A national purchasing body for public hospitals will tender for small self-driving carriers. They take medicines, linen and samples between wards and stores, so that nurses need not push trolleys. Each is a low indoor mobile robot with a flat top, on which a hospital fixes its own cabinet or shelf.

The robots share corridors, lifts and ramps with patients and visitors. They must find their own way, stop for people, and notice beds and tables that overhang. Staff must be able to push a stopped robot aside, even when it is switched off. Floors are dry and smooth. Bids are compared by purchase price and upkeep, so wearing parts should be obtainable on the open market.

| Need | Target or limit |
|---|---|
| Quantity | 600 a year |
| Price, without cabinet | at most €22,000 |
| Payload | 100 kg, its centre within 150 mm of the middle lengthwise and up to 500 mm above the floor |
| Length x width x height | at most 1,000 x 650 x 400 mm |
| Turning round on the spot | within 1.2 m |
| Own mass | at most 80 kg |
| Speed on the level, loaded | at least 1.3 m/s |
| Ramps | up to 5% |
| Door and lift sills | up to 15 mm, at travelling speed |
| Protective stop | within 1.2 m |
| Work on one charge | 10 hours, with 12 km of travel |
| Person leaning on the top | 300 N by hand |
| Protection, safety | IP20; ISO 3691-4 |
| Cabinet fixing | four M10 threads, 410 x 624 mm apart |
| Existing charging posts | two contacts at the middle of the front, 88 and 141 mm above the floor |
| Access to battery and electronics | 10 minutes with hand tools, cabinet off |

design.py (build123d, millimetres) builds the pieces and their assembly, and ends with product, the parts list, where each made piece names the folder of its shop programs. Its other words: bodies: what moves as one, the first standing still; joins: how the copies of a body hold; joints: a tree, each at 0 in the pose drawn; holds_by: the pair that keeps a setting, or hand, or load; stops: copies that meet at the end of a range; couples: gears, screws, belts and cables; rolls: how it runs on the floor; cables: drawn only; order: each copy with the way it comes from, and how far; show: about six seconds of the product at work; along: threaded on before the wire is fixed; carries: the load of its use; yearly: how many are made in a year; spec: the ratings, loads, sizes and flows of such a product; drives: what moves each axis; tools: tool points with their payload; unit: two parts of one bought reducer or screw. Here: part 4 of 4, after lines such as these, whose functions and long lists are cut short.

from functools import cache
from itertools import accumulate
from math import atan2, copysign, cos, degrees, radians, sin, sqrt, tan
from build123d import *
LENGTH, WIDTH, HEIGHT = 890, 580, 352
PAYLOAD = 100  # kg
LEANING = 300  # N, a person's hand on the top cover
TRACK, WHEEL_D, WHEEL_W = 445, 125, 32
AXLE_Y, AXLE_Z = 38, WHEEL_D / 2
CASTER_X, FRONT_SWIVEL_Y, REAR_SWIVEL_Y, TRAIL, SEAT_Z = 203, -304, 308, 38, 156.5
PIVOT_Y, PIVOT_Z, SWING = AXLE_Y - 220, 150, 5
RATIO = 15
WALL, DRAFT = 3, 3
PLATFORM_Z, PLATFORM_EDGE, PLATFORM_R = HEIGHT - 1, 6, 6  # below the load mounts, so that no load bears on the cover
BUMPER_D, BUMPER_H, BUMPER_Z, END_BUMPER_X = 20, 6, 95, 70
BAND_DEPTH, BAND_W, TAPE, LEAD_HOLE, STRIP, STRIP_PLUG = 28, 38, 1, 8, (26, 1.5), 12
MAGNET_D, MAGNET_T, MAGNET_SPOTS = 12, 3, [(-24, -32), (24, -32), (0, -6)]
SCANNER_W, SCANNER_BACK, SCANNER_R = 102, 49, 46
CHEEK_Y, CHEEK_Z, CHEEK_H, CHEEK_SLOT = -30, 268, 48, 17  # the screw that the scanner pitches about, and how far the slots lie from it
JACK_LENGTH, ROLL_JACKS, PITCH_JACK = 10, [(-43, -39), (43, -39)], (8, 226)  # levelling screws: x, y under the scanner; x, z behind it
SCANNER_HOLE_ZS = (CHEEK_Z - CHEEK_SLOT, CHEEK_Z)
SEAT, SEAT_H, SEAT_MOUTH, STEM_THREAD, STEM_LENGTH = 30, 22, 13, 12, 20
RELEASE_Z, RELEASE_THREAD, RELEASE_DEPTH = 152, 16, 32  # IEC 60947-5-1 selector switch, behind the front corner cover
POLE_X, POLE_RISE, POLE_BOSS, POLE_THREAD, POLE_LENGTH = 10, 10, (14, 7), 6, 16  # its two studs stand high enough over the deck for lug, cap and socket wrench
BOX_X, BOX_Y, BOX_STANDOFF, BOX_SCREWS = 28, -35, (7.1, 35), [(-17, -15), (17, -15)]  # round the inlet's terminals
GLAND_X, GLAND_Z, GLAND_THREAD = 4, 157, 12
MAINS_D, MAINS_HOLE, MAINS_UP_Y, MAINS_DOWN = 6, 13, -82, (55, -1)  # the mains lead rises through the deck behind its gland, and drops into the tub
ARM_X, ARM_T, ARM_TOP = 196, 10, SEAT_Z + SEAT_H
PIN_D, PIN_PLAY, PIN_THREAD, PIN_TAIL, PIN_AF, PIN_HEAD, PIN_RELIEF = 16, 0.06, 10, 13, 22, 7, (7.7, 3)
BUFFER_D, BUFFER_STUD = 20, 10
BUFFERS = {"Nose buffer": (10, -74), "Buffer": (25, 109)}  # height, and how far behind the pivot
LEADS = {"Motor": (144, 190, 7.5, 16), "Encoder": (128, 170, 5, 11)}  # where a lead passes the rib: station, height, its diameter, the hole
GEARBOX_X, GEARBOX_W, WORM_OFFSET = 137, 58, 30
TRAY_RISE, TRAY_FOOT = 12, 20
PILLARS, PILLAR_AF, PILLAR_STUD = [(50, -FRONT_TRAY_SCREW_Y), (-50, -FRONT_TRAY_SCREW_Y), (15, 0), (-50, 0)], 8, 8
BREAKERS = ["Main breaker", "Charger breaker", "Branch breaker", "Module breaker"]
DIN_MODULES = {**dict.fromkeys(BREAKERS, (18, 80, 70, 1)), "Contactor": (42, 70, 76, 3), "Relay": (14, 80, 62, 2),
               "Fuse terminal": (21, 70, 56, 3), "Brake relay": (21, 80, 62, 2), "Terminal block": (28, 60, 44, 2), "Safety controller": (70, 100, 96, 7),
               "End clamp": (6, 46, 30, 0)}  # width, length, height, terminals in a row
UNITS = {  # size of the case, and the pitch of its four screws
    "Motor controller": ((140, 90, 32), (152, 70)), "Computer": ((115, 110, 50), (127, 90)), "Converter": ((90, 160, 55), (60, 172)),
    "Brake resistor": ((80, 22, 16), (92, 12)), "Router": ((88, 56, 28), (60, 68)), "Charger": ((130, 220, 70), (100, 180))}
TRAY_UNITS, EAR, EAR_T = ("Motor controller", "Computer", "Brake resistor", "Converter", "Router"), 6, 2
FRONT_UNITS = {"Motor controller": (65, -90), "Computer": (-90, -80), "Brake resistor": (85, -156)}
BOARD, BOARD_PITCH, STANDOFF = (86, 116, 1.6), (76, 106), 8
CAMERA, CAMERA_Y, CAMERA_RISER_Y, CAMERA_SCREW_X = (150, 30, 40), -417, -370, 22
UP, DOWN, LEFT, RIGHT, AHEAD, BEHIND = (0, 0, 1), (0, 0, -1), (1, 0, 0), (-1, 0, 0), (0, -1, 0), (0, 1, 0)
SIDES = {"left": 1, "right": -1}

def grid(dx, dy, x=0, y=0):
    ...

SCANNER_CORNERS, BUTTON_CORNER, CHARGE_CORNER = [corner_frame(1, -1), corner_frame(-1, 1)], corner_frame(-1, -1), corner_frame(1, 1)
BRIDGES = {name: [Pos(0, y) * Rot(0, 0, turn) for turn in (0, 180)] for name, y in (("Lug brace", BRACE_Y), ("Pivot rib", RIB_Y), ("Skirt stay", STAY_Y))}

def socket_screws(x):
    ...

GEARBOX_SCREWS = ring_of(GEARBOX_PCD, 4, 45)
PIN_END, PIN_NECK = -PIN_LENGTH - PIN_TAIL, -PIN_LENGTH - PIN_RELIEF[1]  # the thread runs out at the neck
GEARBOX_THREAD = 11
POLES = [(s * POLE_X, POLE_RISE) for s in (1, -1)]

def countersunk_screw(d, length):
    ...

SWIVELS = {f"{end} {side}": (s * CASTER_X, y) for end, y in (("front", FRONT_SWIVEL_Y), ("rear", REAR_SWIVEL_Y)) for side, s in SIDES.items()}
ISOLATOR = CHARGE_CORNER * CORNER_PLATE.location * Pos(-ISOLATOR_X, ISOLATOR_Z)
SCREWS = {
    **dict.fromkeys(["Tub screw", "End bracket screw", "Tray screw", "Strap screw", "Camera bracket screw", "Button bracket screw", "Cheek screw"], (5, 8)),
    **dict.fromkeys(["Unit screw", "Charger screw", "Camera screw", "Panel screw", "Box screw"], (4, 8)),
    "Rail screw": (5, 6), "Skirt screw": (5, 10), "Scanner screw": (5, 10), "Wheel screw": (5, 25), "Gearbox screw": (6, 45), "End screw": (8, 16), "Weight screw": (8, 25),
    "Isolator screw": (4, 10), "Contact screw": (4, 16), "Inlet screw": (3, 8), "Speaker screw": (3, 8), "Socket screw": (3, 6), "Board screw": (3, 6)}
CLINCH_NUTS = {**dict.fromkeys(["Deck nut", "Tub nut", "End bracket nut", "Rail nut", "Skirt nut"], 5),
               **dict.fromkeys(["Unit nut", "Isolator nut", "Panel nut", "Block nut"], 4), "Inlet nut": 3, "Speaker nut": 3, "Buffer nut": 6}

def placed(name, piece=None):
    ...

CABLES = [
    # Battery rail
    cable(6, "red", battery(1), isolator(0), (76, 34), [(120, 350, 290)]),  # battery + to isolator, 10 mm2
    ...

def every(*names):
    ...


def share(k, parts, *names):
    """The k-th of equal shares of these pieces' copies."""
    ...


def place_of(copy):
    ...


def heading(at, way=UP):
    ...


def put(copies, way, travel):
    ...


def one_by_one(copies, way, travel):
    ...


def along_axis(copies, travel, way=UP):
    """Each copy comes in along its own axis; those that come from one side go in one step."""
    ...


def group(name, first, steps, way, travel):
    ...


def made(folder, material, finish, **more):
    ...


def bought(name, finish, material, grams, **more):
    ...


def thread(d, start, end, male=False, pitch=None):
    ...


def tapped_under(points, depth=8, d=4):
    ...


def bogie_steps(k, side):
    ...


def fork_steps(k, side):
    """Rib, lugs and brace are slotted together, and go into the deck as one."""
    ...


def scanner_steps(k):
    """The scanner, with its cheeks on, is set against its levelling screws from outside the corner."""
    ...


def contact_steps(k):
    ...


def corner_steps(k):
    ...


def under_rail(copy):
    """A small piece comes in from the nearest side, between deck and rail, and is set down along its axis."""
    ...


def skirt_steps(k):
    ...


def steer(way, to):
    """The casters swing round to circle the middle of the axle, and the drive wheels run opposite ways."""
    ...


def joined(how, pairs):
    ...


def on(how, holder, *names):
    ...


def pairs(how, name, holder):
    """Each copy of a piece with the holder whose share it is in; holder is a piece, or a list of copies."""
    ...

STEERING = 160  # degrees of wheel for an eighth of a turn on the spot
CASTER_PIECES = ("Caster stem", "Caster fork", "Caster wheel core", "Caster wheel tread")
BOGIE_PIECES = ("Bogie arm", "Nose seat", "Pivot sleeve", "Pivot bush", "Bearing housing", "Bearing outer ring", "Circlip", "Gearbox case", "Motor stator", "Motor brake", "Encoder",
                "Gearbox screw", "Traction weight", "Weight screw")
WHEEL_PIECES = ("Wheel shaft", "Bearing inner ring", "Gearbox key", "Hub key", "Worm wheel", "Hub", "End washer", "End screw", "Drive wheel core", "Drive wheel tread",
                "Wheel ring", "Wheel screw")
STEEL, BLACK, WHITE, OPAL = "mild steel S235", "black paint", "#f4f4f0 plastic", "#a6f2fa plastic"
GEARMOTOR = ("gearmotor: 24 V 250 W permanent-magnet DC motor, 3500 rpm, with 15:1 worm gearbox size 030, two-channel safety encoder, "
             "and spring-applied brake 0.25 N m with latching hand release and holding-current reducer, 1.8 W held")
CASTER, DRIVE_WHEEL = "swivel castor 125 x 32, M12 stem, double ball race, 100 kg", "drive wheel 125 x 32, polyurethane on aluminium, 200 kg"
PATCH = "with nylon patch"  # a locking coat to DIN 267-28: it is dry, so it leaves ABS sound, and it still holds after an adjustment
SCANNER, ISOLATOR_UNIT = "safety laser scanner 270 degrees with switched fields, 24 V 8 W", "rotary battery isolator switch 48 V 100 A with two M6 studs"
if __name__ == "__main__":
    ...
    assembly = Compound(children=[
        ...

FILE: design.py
        *placed("Unit screw"),  # Unit screw
        *placed("Charger screw"),  # Charger screw
        *placed("Board screw"),  # Board screw
        *placed("Speaker screw"),  # Speaker screw
        *placed("Scanner screw"),  # Scanner screw
        *placed("Cheek screw"),  # Cheek screw
        *placed("Button bracket screw"),  # Button bracket screw
        *placed("Box screw"),  # Box screw
        *placed("Camera screw"),  # Camera screw
        *placed("Camera bracket screw"),  # Camera bracket screw
        *placed("Isolator screw"),  # Isolator screw
        *placed("Inlet screw"),  # Inlet screw
        *placed("Socket screw"),  # Socket screw
        *placed("Panel screw"),  # Panel screw
        *placed("Skirt screw"),  # Skirt screw
        *placed("Contact screw"),  # Contact screw
        *placed("Block screw", countersunk_screw(4, 12)),  # Block screw
        *placed("Cover screw", countersunk_screw(4, 12)),  # Cover screw
        *placed("Deck nut"),  # Deck nut
        *placed("Tub nut"),  # Tub nut
        *placed("End bracket nut"),  # End bracket nut
        *placed("Rail nut"),  # Rail nut
        *placed("Unit nut"),  # Unit nut
        *placed("Speaker nut"),  # Speaker nut
        *placed("Isolator nut"),  # Isolator nut
        *placed("Inlet nut"),  # Inlet nut
        *placed("Panel nut"),  # Panel nut
        *placed("Skirt nut"),  # Skirt nut
        *placed("Block nut"),  # Block nut
    ])

product = {
    "name": "Autonomous mobile robot",
    "yearly": 600,
    "pieces": {
        **{name: made(name.lower().replace(" ", "_"), STEEL, BLACK) for name in (
            "Deck", "Post", "Load mount", "Side rail", "Cross rail", "Outer lug", "Inner lug", "Caster post", "Caster seat", "Gusset", "Button plate", "Charge plate", "End bracket",
            "Pivot rib", "Skirt stay", "Bogie arm", "Pivot sleeve", "Scanner bracket", "Camera bracket", "Stop panel", "Application panel", "Battery strap", "Wheel ring",
            "Lug brace", "Scanner cheek", "Button bracket", "Nose seat", "Traction weight", "Caster rib", "Cover bush")},
        **{name: made(name.lower().replace(" ", "_"), "ABS", WHITE) for name in ("Top cover", "Front skirt", "Rear skirt", "Side skirt")},
        "Corner cover": made("corner_cover", "ABS", "#45484d plastic"),
        "Cover peg": made("cover_peg", "ABS", "black plastic"),
        "Inlet box": made("inlet_box", "galvanised steel DX51D", "zinc steel"),
        "End diffuser": made("end_diffuser", "PC", OPAL),
        "Side diffuser": made("side_diffuser", "PC", OPAL),
        "Sonar holder": made("sonar_holder", "ABS", "black plastic"),
        "Contact block": made("contact_block", "ABS", "black plastic"),
        "Docking contact": made("docking_contact", "brass C260", "nickel"),
        "Tub": made("tub", "aluminium 5052-H32", "aluminium"),
        "Front tray": made("front_tray", "aluminium 5052-H32", "aluminium"),
        "Side tray": made("side_tray", "aluminium 5052-H32", "aluminium"),
        "Top plate": made("top_plate", "aluminium 5052-H32", "aluminium"),
        "Pivot pin": made("pivot_pin", "steel C45", "zinc steel", threads=[thread(PIN_THREAD, (0, 0, PIN_END), (0, 0, PIN_NECK), True)]),  # thread lock, tightened to 23 N m
        "Bearing housing": made("bearing_housing", "aluminium 6061-T6", "aluminium"),
        "Wheel shaft": made("wheel_shaft", "steel C45", "blackened steel"),
        "Hub": made("hub", "free-cutting steel 11SMnPb30", "blackened steel"),
        "Interface board": made("interface_board", "FR4", "green plastic"),
        # A gearmotor, a wheel, a caster, a scanner and the isolator are each bought whole, and drawn as their parts
        "Gearbox case": bought(GEARMOTOR, "aluminium", "aluminium", 900,
                               threads=[thread(6, (s * GEARBOX_W / 2, y, z), (s * (GEARBOX_W / 2 - GEARBOX_THREAD), y, z)) for s in (1, -1) for y, z in GEARBOX_SCREWS]),
        "Worm wheel": bought(GEARMOTOR, "bronze", "phosphor bronze", 300),
        "Motor stator": bought(GEARMOTOR, BLACK, "steel", 1600),
        "Motor rotor": bought(GEARMOTOR, "copper", "steel", 1100),
        "Motor brake": bought(GEARMOTOR, BLACK, "steel", 350),
        "Encoder": bought(GEARMOTOR, "black plastic", "PA6", 70),
        "Drive wheel core": bought(DRIVE_WHEEL, "#8d9198 paint", "aluminium", 290),
        "Drive wheel tread": bought(DRIVE_WHEEL, "#2f63cf plastic", "TPU", 220),
        "Caster stem": bought(CASTER, "zinc steel", "steel", 170, threads=[thread(STEM_THREAD, (0, 0, 0), (0, 0, STEM_LENGTH), True)]),
        "Caster fork": bought(CASTER, "#8b909b paint", "steel", 330),
        "Caster wheel core": bought(CASTER, "#303236 plastic", "PP", 170),
        "Caster wheel tread": bought(CASTER, "#67696d plastic", "TPE", 160),
        "Bearing outer ring": {"bought": "BEARING 6004"},
        "Bearing inner ring": {"bought": "BEARING 6004"},
        "Circlip": bought("circlip DIN 472 42 x 1.75", "blackened steel", "spring steel", 6, flexible=True),
        "Gearbox key": bought("parallel key DIN 6885 A 5 x 5 x 30", "steel", "steel", 6),
        "Hub key": bought("parallel key DIN 6885 A 6 x 6 x 18", "steel", "steel", 5),
        "End washer": bought("heavy washer 8.4 x 30 x 3", "blackened steel", "steel", 15),
        "Pivot bush": bought("flanged sintered bronze bush 16 x 20 x 16", "bronze", "sintered bronze", 15),
        **{name: bought(f"rubber buffer {BUFFER_D} x {BUFFERS[name][0]} with stud M6 x {BUFFER_STUD}", "black rubber", "rubber", grams,
                        threads=[thread(6, (0, 0, 0), (0, 0, BUFFER_STUD), True)]) for name, grams in (("Nose buffer", 11), ("Buffer", 16))},
        "Deck grommet": bought("rubber grommet 30 x 36 for 2.5 mm sheet", "black rubber", "rubber", 4),
        "Tub grommet": bought("rubber grommet 14 x 20 for 2 mm sheet", "black rubber", "rubber", 2),
        "Mains bushing": bought(f"split strain-relief bushing for cable {MAINS_D}, hole {MAINS_HOLE}", "black plastic", "PA6", 1.5),
        "Gland": {"bought": f"GLAND M{GLAND_THREAD}"},
        "Gland nut": bought("gland lock nut M12 x 1.5", "black plastic", "PA6", 1, threads=[thread(GLAND_THREAD, (0, 0, 0), (0, 0, 5), pitch=1.5)]),
        "Box standoff": {"bought": f"STANDOFF M4x{BOX_STANDOFF[1]}"},
        **{f"{lead} bushing": bought(f"split strain-relief bushing for cable {d}, hole {hole}", "black plastic", "PA6", 1.5) for lead, (_, _, d, hole) in LEADS.items()},
        **{f"{place} saddle": bought("self-adhesive wire saddle 22 x 16", "black plastic", "PA6", 2) for place in ("Tub", "Deck", "Rail")},
        "Bumper": {"bought": f"FOOT {BUMPER_D}x{BUMPER_H}"},
        "Skirt washer": bought("large washer ISO 7093 5.3 x 15 x 1.2", "zinc steel", "steel", 1.5),
        **{f"{way} screw": {"bought": f"ISO4026 M5x{JACK_LENGTH} {PATCH}"} for way in ("Roll", "Pitch")},
        "Battery": bought("lithium NMC battery pack 24 V 40 Ah with 63 A fuse, protection, thermistor, and management board with CAN", "#26282b plastic", "ABS", 7500),
        "Battery pad": bought("self-adhesive foam strip 30 x 8", "black rubber", "foam", 1),
        "DIN rail": bought("top-hat rail EN 60715 35 x 7.5", "zinc steel", "steel", 110),
        "Main breaker": bought("circuit breaker 32 A DC, for top-hat rail", "light grey plastic", "PA6", 120),
        "Charger breaker": bought("circuit breaker 20 A DC, for top-hat rail", "light grey plastic", "PA6", 110),
        "Branch breaker": bought("circuit breaker 16 A DC, for top-hat rail", "light grey plastic", "PA6", 110),
        "Module breaker": bought("circuit breaker 13 A DC, for top-hat rail", "light grey plastic", "PA6", 110),
        "Busbar": bought("insulated comb busbar 80 A, 4 pins, with feed terminal", "white plastic", "PVC", 30),
        "Contactor": bought("two-pole safety contactor 2 x 40 A DC with mirror contact, economised coil 24 V 1 W with diode, for top-hat rail", "#4b5157 plastic", "PA6", 330),
        "Relay": bought("power relay 16 A DC, coil 24 V 1 W with diode, for top-hat rail", "#2c66a8 plastic", "PA6", 50),
        "Fuse terminal": bought("triple fuse terminal with three 3 A blade fuses, for top-hat rail", "grey plastic", "PA6", 45),
        "Brake relay": bought("force-guided relay, two break contacts 8 A DC and a feedback contact, coil 24 V 1 W with diode, for top-hat rail", "#2c66a8 plastic", "PA6", 80),
        "Terminal block": bought("distribution terminal block 80 A with surge suppressor, for top-hat rail", "#2c66a8 plastic", "PA6", 80),
        "Safety controller": bought("modular safety controller 24 V 6 W with two-axis motion and stop-ramp monitor, field-select and brake outputs and data port, for top-hat rail", "#f0c419 plastic", "PC", 400),
        "End clamp": bought("end clamp for top-hat rail", "grey plastic", "PA6", 10),
        **{name: bought(text, finish, "aluminium", grams) for name, text, finish, grams in (
            ("Motor controller", "two-channel DC motor controller 24 V, 2 x 40 A peak, four-quadrant, with encoder inputs, ramp-stop input, two-channel enable input and CAN", "#2b2d30 paint", 450),
            ("Computer", "industrial mini computer 24 V 15 W", "#5a5e64 paint", 750),
            ("Brake resistor", "twin aluminium-housed resistor 2 x 6.8 ohm, 500 J a pulse", "#c9a348 paint", 70),
            ("Converter", "stabilised DC/DC converter 24 V to 24 V, 150 W", "aluminium", 700),
            ("Router", "dual-band WiFi router 24 V 3 W", "white plastic", 160))},
        "Charger": bought("enclosed battery charger, 110 to 230 V in, 24 V 15 A out, with fuse, thermal cut-out, mains signal contact and docking input behind a diode", "#2b2d30 paint",
                          "aluminium", 2000, threads=tapped_under(grid(*UNITS["Charger"][1]))),
        "Speaker": bought("loudspeaker 40 mm 8 ohm 2 W", "black plastic", "ABS", 35),
        "Scanner body": bought(SCANNER, "#f0c419 paint", "aluminium", 950,
                               threads=[thread(5, (s * SCANNER_W / 2, CHEEK_Y, z), (s * (SCANNER_W / 2 - 10), CHEEK_Y, z)) for s in (1, -1) for z in SCANNER_HOLE_ZS]),
        "Scanner hood": bought(SCANNER, "#1b1c1e plastic", "PC", 250),
        "Camera": bought("depth camera 70 x 55 degrees with two M4 brass inserts, USB 5 V 2.5 W", "#1b1c1e plastic", "ABS", 200, threads=tapped_under([(s * CAMERA_SCREW_X, 0) for s in (1, -1)])),
        "Sonar": bought("ultrasonic sensor module with two transducers, 5 V", "#3a3c40 paint", "aluminium", 9),
        **{name: bought(f"double-sided acrylic foam tape {BAND_W} x {TAPE}", "white plastic", "foam", grams) for name, grams in (("End tape", 9), ("Side tape", 18))},
        "End light strip": bought("dotless RGB COB LED strip 26 wide, 24 V 2.5 W, with plug", "white plastic", "PET", 16),
        "Side light strip": bought("dotless RGB COB LED strip 26 wide, 24 V 4.5 W, with plug", "white plastic", "PET", 31),
        **{name: bought("push button 22 mm, 24 V 1 A", finish, "PA6", 25, threads=[thread(22, (0, 0, 0), (0, 0, -16), True, 1)])
           for name, finish in (("Reset button", "#e0a92a plastic"), ("Power button", "#1b45a8 plastic"))},
        "Button nut": bought("ring nut M22 x 1", "black plastic", "PA6", 2, threads=[thread(22, (0, 0, 0), (0, 0, 5), pitch=1)]),
        "Release switch": bought("maintained selector switch 16 mm, four changeover contacts, 24 V 3 A", "black plastic", "PA6", 20,
                                 threads=[thread(RELEASE_THREAD, (0, 0, 0), (0, 0, -12), True, 1)]),
        "Release nut": bought("ring nut M16 x 1", "black plastic", "PA6", 1, threads=[thread(RELEASE_THREAD, (0, 0, 0), (0, 0, 4), pitch=1)]),
        "Isolator": bought(ISOLATOR_UNIT, "black plastic", "PA6", 150, threads=[thread(POLE_THREAD, (*at, -POLE_BOSS[1]), (*at, -POLE_LENGTH), True) for at in POLES]),
        "Pole lug": bought("tubular cable lug 10 mm2 for M6, with shrink sleeve", "tin", "copper", 5),
        "Pole nut": {"bought": f"ISO4032 M{POLE_THREAD}"},
        "Pole cap": bought("insulating cap for an M6 terminal stud", "red rubber", "rubber", 2),
        "Isolator knob": bought(ISOLATOR_UNIT, "#d3262b plastic", "PA6", 25),
        "Charging inlet": bought("appliance inlet IEC 60320 C14, 250 V 10 A, with insulating boot", "black plastic", "PA6", 15),
        **{name: bought(f"D-size chassis socket, {kind}", "#1b1c1e plastic", "zinc", 25, threads=tapped_under(socket_screws(0), -5, 3)) for name, kind in (
            ("USB socket", "USB A"), ("Stop socket", "10 poles, latching"), ("Application socket", "4 poles, 24 V 20 A a pole, latching"), ("Network socket", "RJ45"))},
        "Antenna socket": bought("RP-SMA bulkhead socket", "brass", "brass", 4, threads=[thread(6.35, (0, 0, 0), (0, 0, 12), True, 0.706)]),
        "Antenna nut": bought("nut 1/4-36 UNS", "brass", "brass", 0.4, threads=[thread(6.35, (0, 0, 0), (0, 0, 2), pitch=0.706)]),
        "Board standoff": {"bought": f"STANDOFF M3x{STANDOFF}"},
        "Tray pillar": bought(f"hexagon spacer M5 x {TRAY_RISE}, male-female, {PATCH}", "zinc steel", "steel", 5,
                              threads=[thread(5, (0, 0, 0), (0, 0, -PILLAR_STUD), True), thread(5, (0, 0, TRAY_RISE), (0, 0, TRAY_RISE - PILLAR_STUD))]),
        "Contact stud": {"bought": "STUD M4x20"},
        "Earth stud": {"bought": "STUD M4x10"},
        "Earth washer": bought("serrated lock washer DIN 6798 A 4.3", "zinc steel", "spring steel", 0.2),
        **{f"{name} lug": bought("angled ring terminal M4", "tin", "copper", 1.5) for name in ("Contact", "Earth")},
        **{f"{name} nut": {"bought": "ISO4032 M4"} for name in ("Contact", "Contact lock", "Earth")},
        "Magnet": {"bought": f"MAGNET {MAGNET_D}x{MAGNET_T}"},
        # Screws in thin sheet stretch too little to keep their preload, so all screws are bought with a nylon patch
        # The casters' stems and the pivot pins are set with medium-strength threadlocker; for a pin it goes into the inner lug's thread, clear of the bushes
        **{name: {"bought": f"ISO7380 M{d}x{length} {PATCH}", "finish": "zinc steel"} for name, (d, length) in SCREWS.items()},
        **{name: {"bought": f"ISO10642 M4x12 {PATCH}", "finish": "zinc steel"} for name in ("Block screw", "Cover screw")},
        **{name: {"bought": f"CLINCH M{d}"} for name, d in CLINCH_NUTS.items()},
    },
    "bodies": {
        "chassis": ["Deck-1"],
        **{f"{side} bogie": share(k, 2, *BOGIE_PIECES) + share(k, 4, "Caster stem") for k, side in enumerate(SIDES)},
        **{f"{side} wheel": share(k, 2, *WHEEL_PIECES) for k, side in enumerate(SIDES)},
        **{f"{side} rotor": share(k, 2, "Motor rotor") for k, side in enumerate(SIDES)},
        **{f"{corner} fork": share(k, 4, "Caster fork") for k, corner in enumerate(SWIVELS)},
        **{f"{corner} caster": share(k, 4, "Caster wheel core", "Caster wheel tread") for k, corner in enumerate(SWIVELS)},
    },
    "joins": [
        # MIG welds, made before the powder coat
        *on("weld", "Deck-1", "Post", "Outer lug", *BRIDGES, "Caster post", "Gusset", "Caster rib", "Button plate", "Charge plate", "Scanner bracket"),
        *[join for lug in ("Outer lug", "Inner lug") for brace in ("Pivot rib", "Lug brace") for join in pairs("weld", lug, brace)],
        *joined("weld", [("Scanner bracket-1", "Post-1"), ("Scanner bracket-2", "Post-6")]),
        *joined("weld", [(f"Load mount-{m}", f"Post-{p}") for m, p in ((1, 1), (2, 3), (3, 4), (4, 6))]),
        *pairs("weld", "Load mount", "Side rail"),
        *joined("weld", [(f"Load mount-{m}", f"Cross rail-{2 - m % 2}") for m in (1, 2, 3, 4)]),
        *joined("weld", [("Post-2", "Side rail-1"), ("Post-5", "Side rail-2")]),
        *pairs("weld", "Cover bush", every("Side rail", "Cross rail")),
        *pairs("weld", "Gusset", "Caster post"),
        *pairs("weld", "Caster seat", "Caster post"),
        *[join for holder in ("Caster post", "Caster seat", "Skirt stay") for join in pairs("weld", "Caster rib", holder)],
        *pairs("weld", "Nose seat", "Bogie arm"),  # 6 mm fillets down both sides, closed round the top
        *pairs("weld", "Pivot sleeve", "Bogie arm"),
        # Self-clinching nuts, studs and standoffs: the sheet flows into their serrated undercuts, which are drawn as plain shanks
        *on("press", "Deck-1", "Deck nut", "Tub nut", "Skirt nut", "Speaker nut", "Buffer nut"),
        *pairs("press", "Unit nut", every("Front tray") * len(FRONT_UNITS) + every("Side tray")),
        *on("press", "Tub-1", "End bracket nut"),
        *on("press", "End bracket-1", "Block nut"),
        *on("press", "Front tray-1", "Rail nut"),
        *on("press", "Side tray-2", "Board standoff"),
        *on("press", "Charge plate-1", "Isolator nut", "Inlet nut", "Earth stud", "Box standoff"),
        *pairs("press", "Panel nut", every("Stop panel", "Application panel")),
        *pairs("press", "Contact stud", "Docking contact"),
        *pairs("press", "Pivot bush", "Pivot sleeve"),
        *pairs("press", "Bearing inner ring", "Wheel shaft"),
        *pairs("snap", "Circlip", "Bearing housing"),
        *on("snap", "Deck-1", "Deck grommet", "Mains bushing"),
        *on("snap", "Tub-1", "Tub grommet"),
        *on("snap", "DIN rail-1", *DIN_MODULES),
        *[join for lead in LEADS for join in pairs("snap", f"{lead} bushing", "Pivot rib")],
        *on("press", "Isolator-1", "Pole cap"),
        *on("press", "Busbar-1", *BREAKERS),  # the breakers' own terminal screws grip its pins
        # Saddles, bumpers, pads and tapes are self-adhesive
        *on("glue", "Tub-1", "Tub saddle"),
        *on("glue", "Deck-1", "Deck saddle"),
        *pairs("glue", "Rail saddle", every("Side rail", "Cross rail")),
        *pairs("glue", "Bumper", ["Side skirt-1", "Rear skirt-1", "Side skirt-2"]),
        *on("glue", "Battery strap-1", "Battery pad"),
        *pairs("glue", "End tape", every("Front skirt", "Rear skirt")),
        *pairs("glue", "Side tape", "Side skirt"),
        *[join for kind in ("End", "Side") for name in ("diffuser", "light strip") for join in pairs("glue", f"{kind} {name}", f"{kind} tape")],
        *pairs("glue", "Sonar", "Sonar holder"),  # one-part polyurethane, which stays elastic and is cut through to change a sonar
        *on("glue", "Front skirt-1", "Sonar holder"),  # two-part epoxy on roughened faces; it fills the gap to the formed sheet
        *pairs("glue", "Magnet", "Corner cover"),  # two-part epoxy
        *pairs("glue", "Cover peg", "Corner cover"),  # two-part epoxy
        *pairs("magnet", "Magnet", every("Button plate", "Charge plate")),
        *joined("rests", [("Top plate-1", rail) for rail in every("Side rail", "Cross rail")]),
        *on("rests", "Top plate-1", "Top cover"),
    ],
    "joints": [
        *[joint for side, s in SIDES.items() for joint in (
            {"name": f"{side} bogie", "type": "hinge", "on": "chassis", "moves": f"{side} bogie", "at": [s * ARM_X, PIVOT_Y, PIVOT_Z], "axis": LEFT,
             "range": [-SWING, SWING], "holds_by": "load"},  # the floor holds it, under drive wheel and front caster; lifted, it drops onto a buffer
            {"name": f"{side} wheel", "type": "hinge", "on": f"{side} bogie", "moves": f"{side} wheel", "at": [s * TRACK / 2, AXLE_Y, AXLE_Z], "axis": LEFT},
            {"name": f"{side} rotor", "type": "hinge", "on": f"{side} bogie", "moves": f"{side} rotor", "at": [s * GEARBOX_X, AXLE_Y, AXLE_Z + WORM_OFFSET], "axis": BEHIND})],
        *[joint for corner, (x, y) in SWIVELS.items() for joint in (
            {"name": f"{corner} swivel", "type": "hinge", "on": corner.split()[1] + " bogie" if y < 0 else "chassis", "moves": f"{corner} fork", "at": [x, y, SEAT_Z], "axis": UP},
            {"name": f"{corner} caster", "type": "hinge", "on": f"{corner} fork", "moves": f"{corner} caster", "at": [x, y + TRAIL, AXLE_Z], "axis": LEFT})],
    ],
    "stops": [{"joint": f"{side} bogie", "at": at, "between": [f"Bogie arm-{k + 1}", f"{name}-{k + 1}"]}
              for k, side in enumerate(SIDES) for at, name in zip((-SWING, SWING), BUFFERS)],
    "couples": [{"follows": f"{side} rotor", "drive": f"{side} wheel", "ratio": RATIO, "between": share(k, 2, "Motor rotor", "Worm wheel"), "unit": True} for k, side in enumerate(SIDES)],
    # 0.68 N m x 15 at 74% gives 7.5 N m; 229 rpm at the wheel is 1.5 m/s. Each brake holds 3.75 N m at its wheel, before the worm's friction; a 5% slope asks 2.6.
    "drives": [{"joint": f"{side} wheel", "by": share(k, 2, "Motor stator", "Motor rotor"), "rated": 7.5, "peak": 18, "speed": 1375, "brake": True} for k, side in enumerate(SIDES)],
    "rolls": {"along": AHEAD, "wheels": [[f"{side} wheel", f"Drive wheel tread-{k + 1}"] for k, side in enumerate(SIDES)]
              + [[f"{corner} caster", f"Caster wheel tread-{k + 1}"] for k, corner in enumerate(SWIVELS)]},
    # The four mounts share the 100 kg payload, which stands with its centre over the middle. That centre may lie 200 ahead of the middle or behind it up to 550 above the floor, and 150 at 900.
    # With it furthest ahead the rear casters stay down to 1.55 m/s2, slope included; no stop asks more than 1.05.
    # At a friction of 0.6 the drive tyres pass 131 N of braking when empty, 222 N with the load in the middle, and 165 N with it furthest behind.
    "tools": [{"on": mount, "at": list(place_of(mount).position), "payload_kg": PAYLOAD / len(every("Load mount"))} for mount in every("Load mount")],
    "carries": [{"on": every("Load mount"), "newtons": round(9.81 * PAYLOAD)}],
    # Supply rails; the four breakers lie side by side, so none carries another's load, and each bears its own at 0.8 of its rating
    #   battery   24 V, 46 A, and 60 A for seconds: battery with its 63 A fuse > isolator 100 A > busbar 80 A; the return goes through the terminal block
    #   drive     24 V, 25 A: main breaker 32 A > first poles of both safety contactors > motor controller. Each motor takes 13 A rated and 31 A peak;
    #             the controller limits the battery's share to 25 A, and 40 A for seconds
    #   module    24 V, 10 A: module breaker 13 A > second poles of both contactors > application socket, so a stop cuts it
    #   logic     24 V, 10 A with a low pack: branch breaker 16 A > the board, the release, and the on/off relay > the converter (2.8 A), and a 3 A fuse for each
    #             of the application socket's two small pins; the socket's return pin takes 16 A of its 20
    #   steady    24 V, 2.2 A: converter > computer 15 W, cameras 5, scanners 16, safety controller 6, its three coils 3, brakes 3.6, motor controller's logic 2, router 3
    #   board     24 V, 1 A at most: branch breaker > interface board with a 2 A fuse, which makes 5 V and 3.3 V for its chips and the sonars.
    #             It takes 2 W with the on/off relay, and dims the light band to 4 W
    #   release   24 V, 0.2 A, and 0.7 A as the brakes lift: branch breaker > third 3 A fuse > release switch; it is live with the robot switched off
    #   charging  24 V, 15 A: mains inlet or docking contacts > charger > charger breaker 20 A > busbar; the inlet's terminals and the frame's earth stud lie in the inlet box
    # Drivers and inputs; each cable is named in CABLES
    #   motors: channels 1 and 2 of the motor controller; encoders: both channels of each go to the safety controller's motion monitor, which passes one on
    #   scanners: two stop outputs each to the safety controller, which selects their fields by speed and direction over two pairs of control inputs
    #   stop socket, reset button: two-channel inputs of the safety controller; the charger's signal contact also forces a stop while the mains cord is in
    #   a stop (category 1): the motor controller ramps down at 1 m/s2 with 145 N at most, so the tyres keep rolling: 0.98 m from 1.3 m/s with 0.1 s of reaction.
    #             The safety controller watches the ramp. At standstill, or at once if the speed leaves the ramp, it takes the enable away and drops both contactors,
    #             and 20 ms later brake relay and brakes. It reads the feedback of all three relays before each start, and tells the computer
    #   speed: nothing on board weighs the load, so loaded or empty it is held to what stops within the 1 m field with the load furthest behind:
    #             1.3 m/s, or 0.9 down the 5% slope
    #   brakes: an output of the safety controller each, 120 N together; the brake relay lays 6.8 ohm across each motor, 2.3 A and 57 N together at 1.3 m/s.
    #             They hold the robot, and stop it only if the power or the ramp fails
    #   release switch: three contacts change both brake coils and the brake relay's coil over from the safety controller's outputs to the release rail, so that
    #             the robot can be pushed; the fourth forces a stop until it is turned back
    #   battery: its management board reports charge, current and temperature by CAN, through the interface board; charging current shows that the robot has docked
    #   cameras, speaker, scanner data, router: computer; sonars, light strips, power button, on/off relay, CAN: interface board
    # Plugs and ferrules are drawn as part of the unit that they sit on
    "cables": CABLES,
    "order": [
        {"put": ["Deck-1"]},
        *along_axis(every("Deck nut", "Tub nut", "Skirt nut", "Speaker nut", "Buffer nut"), 10),
        *put(every("Post"), UP, 40), *put(every("Load mount"), UP, 20), *put(every("Side rail", "Cross rail"), UP, 40), *put(every("Cover bush"), UP, 20),
        *put(every("Caster post"), DOWN, 30), *put(every("Gusset", "Caster rib"), DOWN, 70), *put(every("Caster seat"), DOWN, 20),
        *[step for k, side in enumerate(SIDES) for step in fork_steps(k, side)],
        *put(every("Skirt stay"), DOWN, 70), *[{"put": [copy], "path": [(0, 0, 4), [40 * v for v in heading(place_of(copy))]]} for copy in every("Scanner bracket")],
        *along_axis(every("Button plate"), 30, BEHIND),
        *group("charge plate", ["Charge plate-1"], along_axis(every("Isolator nut", "Inlet nut"), 8) + put(every("Earth stud", "Box standoff"), UP, 40), heading(CHARGE_CORNER, BEHIND), 30),
        # The frame is now welded; its load mounts and cover bushes are faced and its pivots drilled in line, and it is coated with these, its threads and the earth stud masked
        *one_by_one(every("Earth washer", "Earth lug", "Earth nut"), DOWN, 15), *along_axis(every("Roll screw", "Pitch screw"), 15),
        *put(every("Deck grommet", "Mains bushing"), UP, 15), *map(under_rail, every("Deck saddle", "Rail saddle")),
        *put(every("Speaker"), UP, 40), *put(every("Speaker screw"), UP, 15),
        *group("buttons", ["Button bracket-1"], along_axis(every("Reset button", "Power button"), 40) + along_axis(every("Button nut"), 30), UP, 40),
        *put(every("Button bracket screw"), UP, 15),
        *put(every("Isolator", "Isolator knob"), heading(ISOLATOR), 50), *along_axis(every("Isolator screw"), 60),
        *[step for name in ("lug", "nut", "cap") for step in along_axis(every(f"Pole {name}"), 15)],
        *along_axis(every("Release switch"), 40), *along_axis(every("Release nut"), 32),
        *along_axis(every("Charging inlet"), 30), *along_axis(every("Inlet screw"), 15),
        *group("inlet box", ["Inlet box-1"], along_axis(every("Gland"), 15) + along_axis(every("Gland nut"), 10), DOWN, 40), *put(every("Box screw"), DOWN, 15),

        *group("tub", ["Tub-1"], along_axis(every("End bracket nut", "Tub saddle", "Tub grommet"), 15), DOWN, 100), *put(every("Tub screw"), DOWN, 15),
        *put(every("Charger"), AHEAD, 320), *put(every("Charger screw"), DOWN, 15),
        *group("dock bracket", ["End bracket-1"], along_axis(every("Block nut"), 10), AHEAD, 40), *put(["End bracket-2"], BEHIND, 40), *along_axis(every("End bracket screw"), 15),
        *put(every(*BUFFERS), DOWN, 20),
        *[step for k, side in enumerate(SIDES) for step in bogie_steps(k, side)],
        *put(every("Motor bushing", "Encoder bushing"), AHEAD, 15),
        *[step for k in (2, 3) for step in put(share(k, 4, *CASTER_PIECES), DOWN, 30)],
        *put(every("Tray pillar"), UP, 15),
        *group("front tray", ["Front tray-1"], [
            *put(every("Rail nut") + every("Unit nut")[:4 * len(FRONT_UNITS)], DOWN, 15), *put(every("DIN rail"), UP, 10), *put(every("Rail screw"), UP, 15)], UP, 150),
        *group("left tray", ["Side tray-1"], put(share(3, 5, "Unit nut"), DOWN, 15), UP, 150),
        *group("right tray", ["Side tray-2"], put(every("Board standoff") + share(4, 5, "Unit nut"), DOWN, 25), UP, 150),
        *put(every("Tray screw"), UP, 15),
        *one_by_one(every(*DIN_MODULES, "Busbar"), UP, 130),
        *put(every(*TRAY_UNITS, "Interface board"), UP, 130), *put(every("Unit screw", "Board screw"), UP, 12),
        *[step for k in range(2) for step in scanner_steps(k)],
        *[step for k in range(2) for step in group(f"camera {k + 1}", share(k, 2, "Camera bracket"),
                                                   put(share(k, 2, "Camera"), UP, 20) + put(share(k, 2, "Camera screw"), DOWN, 15), UP, 40)],
        *put(every("Camera bracket screw"), UP, 15),
        *group("stop panel", ["Stop panel-1"], [*along_axis(share(0, 2, "Panel nut"), 8), *put(every("USB socket", "Stop socket", "Antenna socket"), DOWN, 40),
                                                *put(share(0, 2, "Socket screw") + every("Antenna nut"), UP, 12)], UP, 40),
        *group("application panel", ["Application panel-1"], [*along_axis(share(1, 2, "Panel nut"), 8), *put(every("Application socket", "Network socket"), DOWN, 40),
                                                              *put(share(1, 2, "Socket screw"), UP, 12)], UP, 40),
        *along_axis(every("Panel screw"), 35),
        *[step for k in range(2) for step in contact_steps(k)],
        *[step for k in range(4) for step in skirt_steps(k)],
        *along_axis(every("Skirt washer"), 10), *along_axis(every("Skirt screw", "Contact screw"), 20),
        *[step for k in range(2) for step in corner_steps(k)],
        *put(every("Battery"), UP, 300),
        *group("strap", ["Battery strap-1"], put(every("Battery pad"), DOWN, 20), UP, 140), *put(every("Strap screw"), UP, 15),
        *put(every("Top plate"), UP, 20), *put(every("Top cover"), UP, 160), *put(every("Cover screw"), UP, 20),
    ],
    "show": [
        {"light": True, "seconds": 0.5},
        *steer(1, STEERING), *steer(-1, 0),
        {"move": {f"{corner} swivel": 0 for corner in SWIVELS}, "seconds": 0.3},
        {"move": {"roll": 700}, "seconds": 2},
        {"move": {f"{corner} swivel": 180 for corner in SWIVELS}, "seconds": 0.5},
        {"move": {"roll": 450}, "seconds": 1},
    ],
    "spec": {"size": [LENGTH, WIDTH, HEIGHT], "grams": 70000, "volts": 24, "run_hours": 10, "ip": 20, "mates": [[mount, "M10"] for mount in every("Load mount")],
             "loads": [{"on": "Top plate-1", "newtons": LEANING, "way": list(DOWN), "at": [0, 0, PLATFORM_Z - WALL]}]},
}
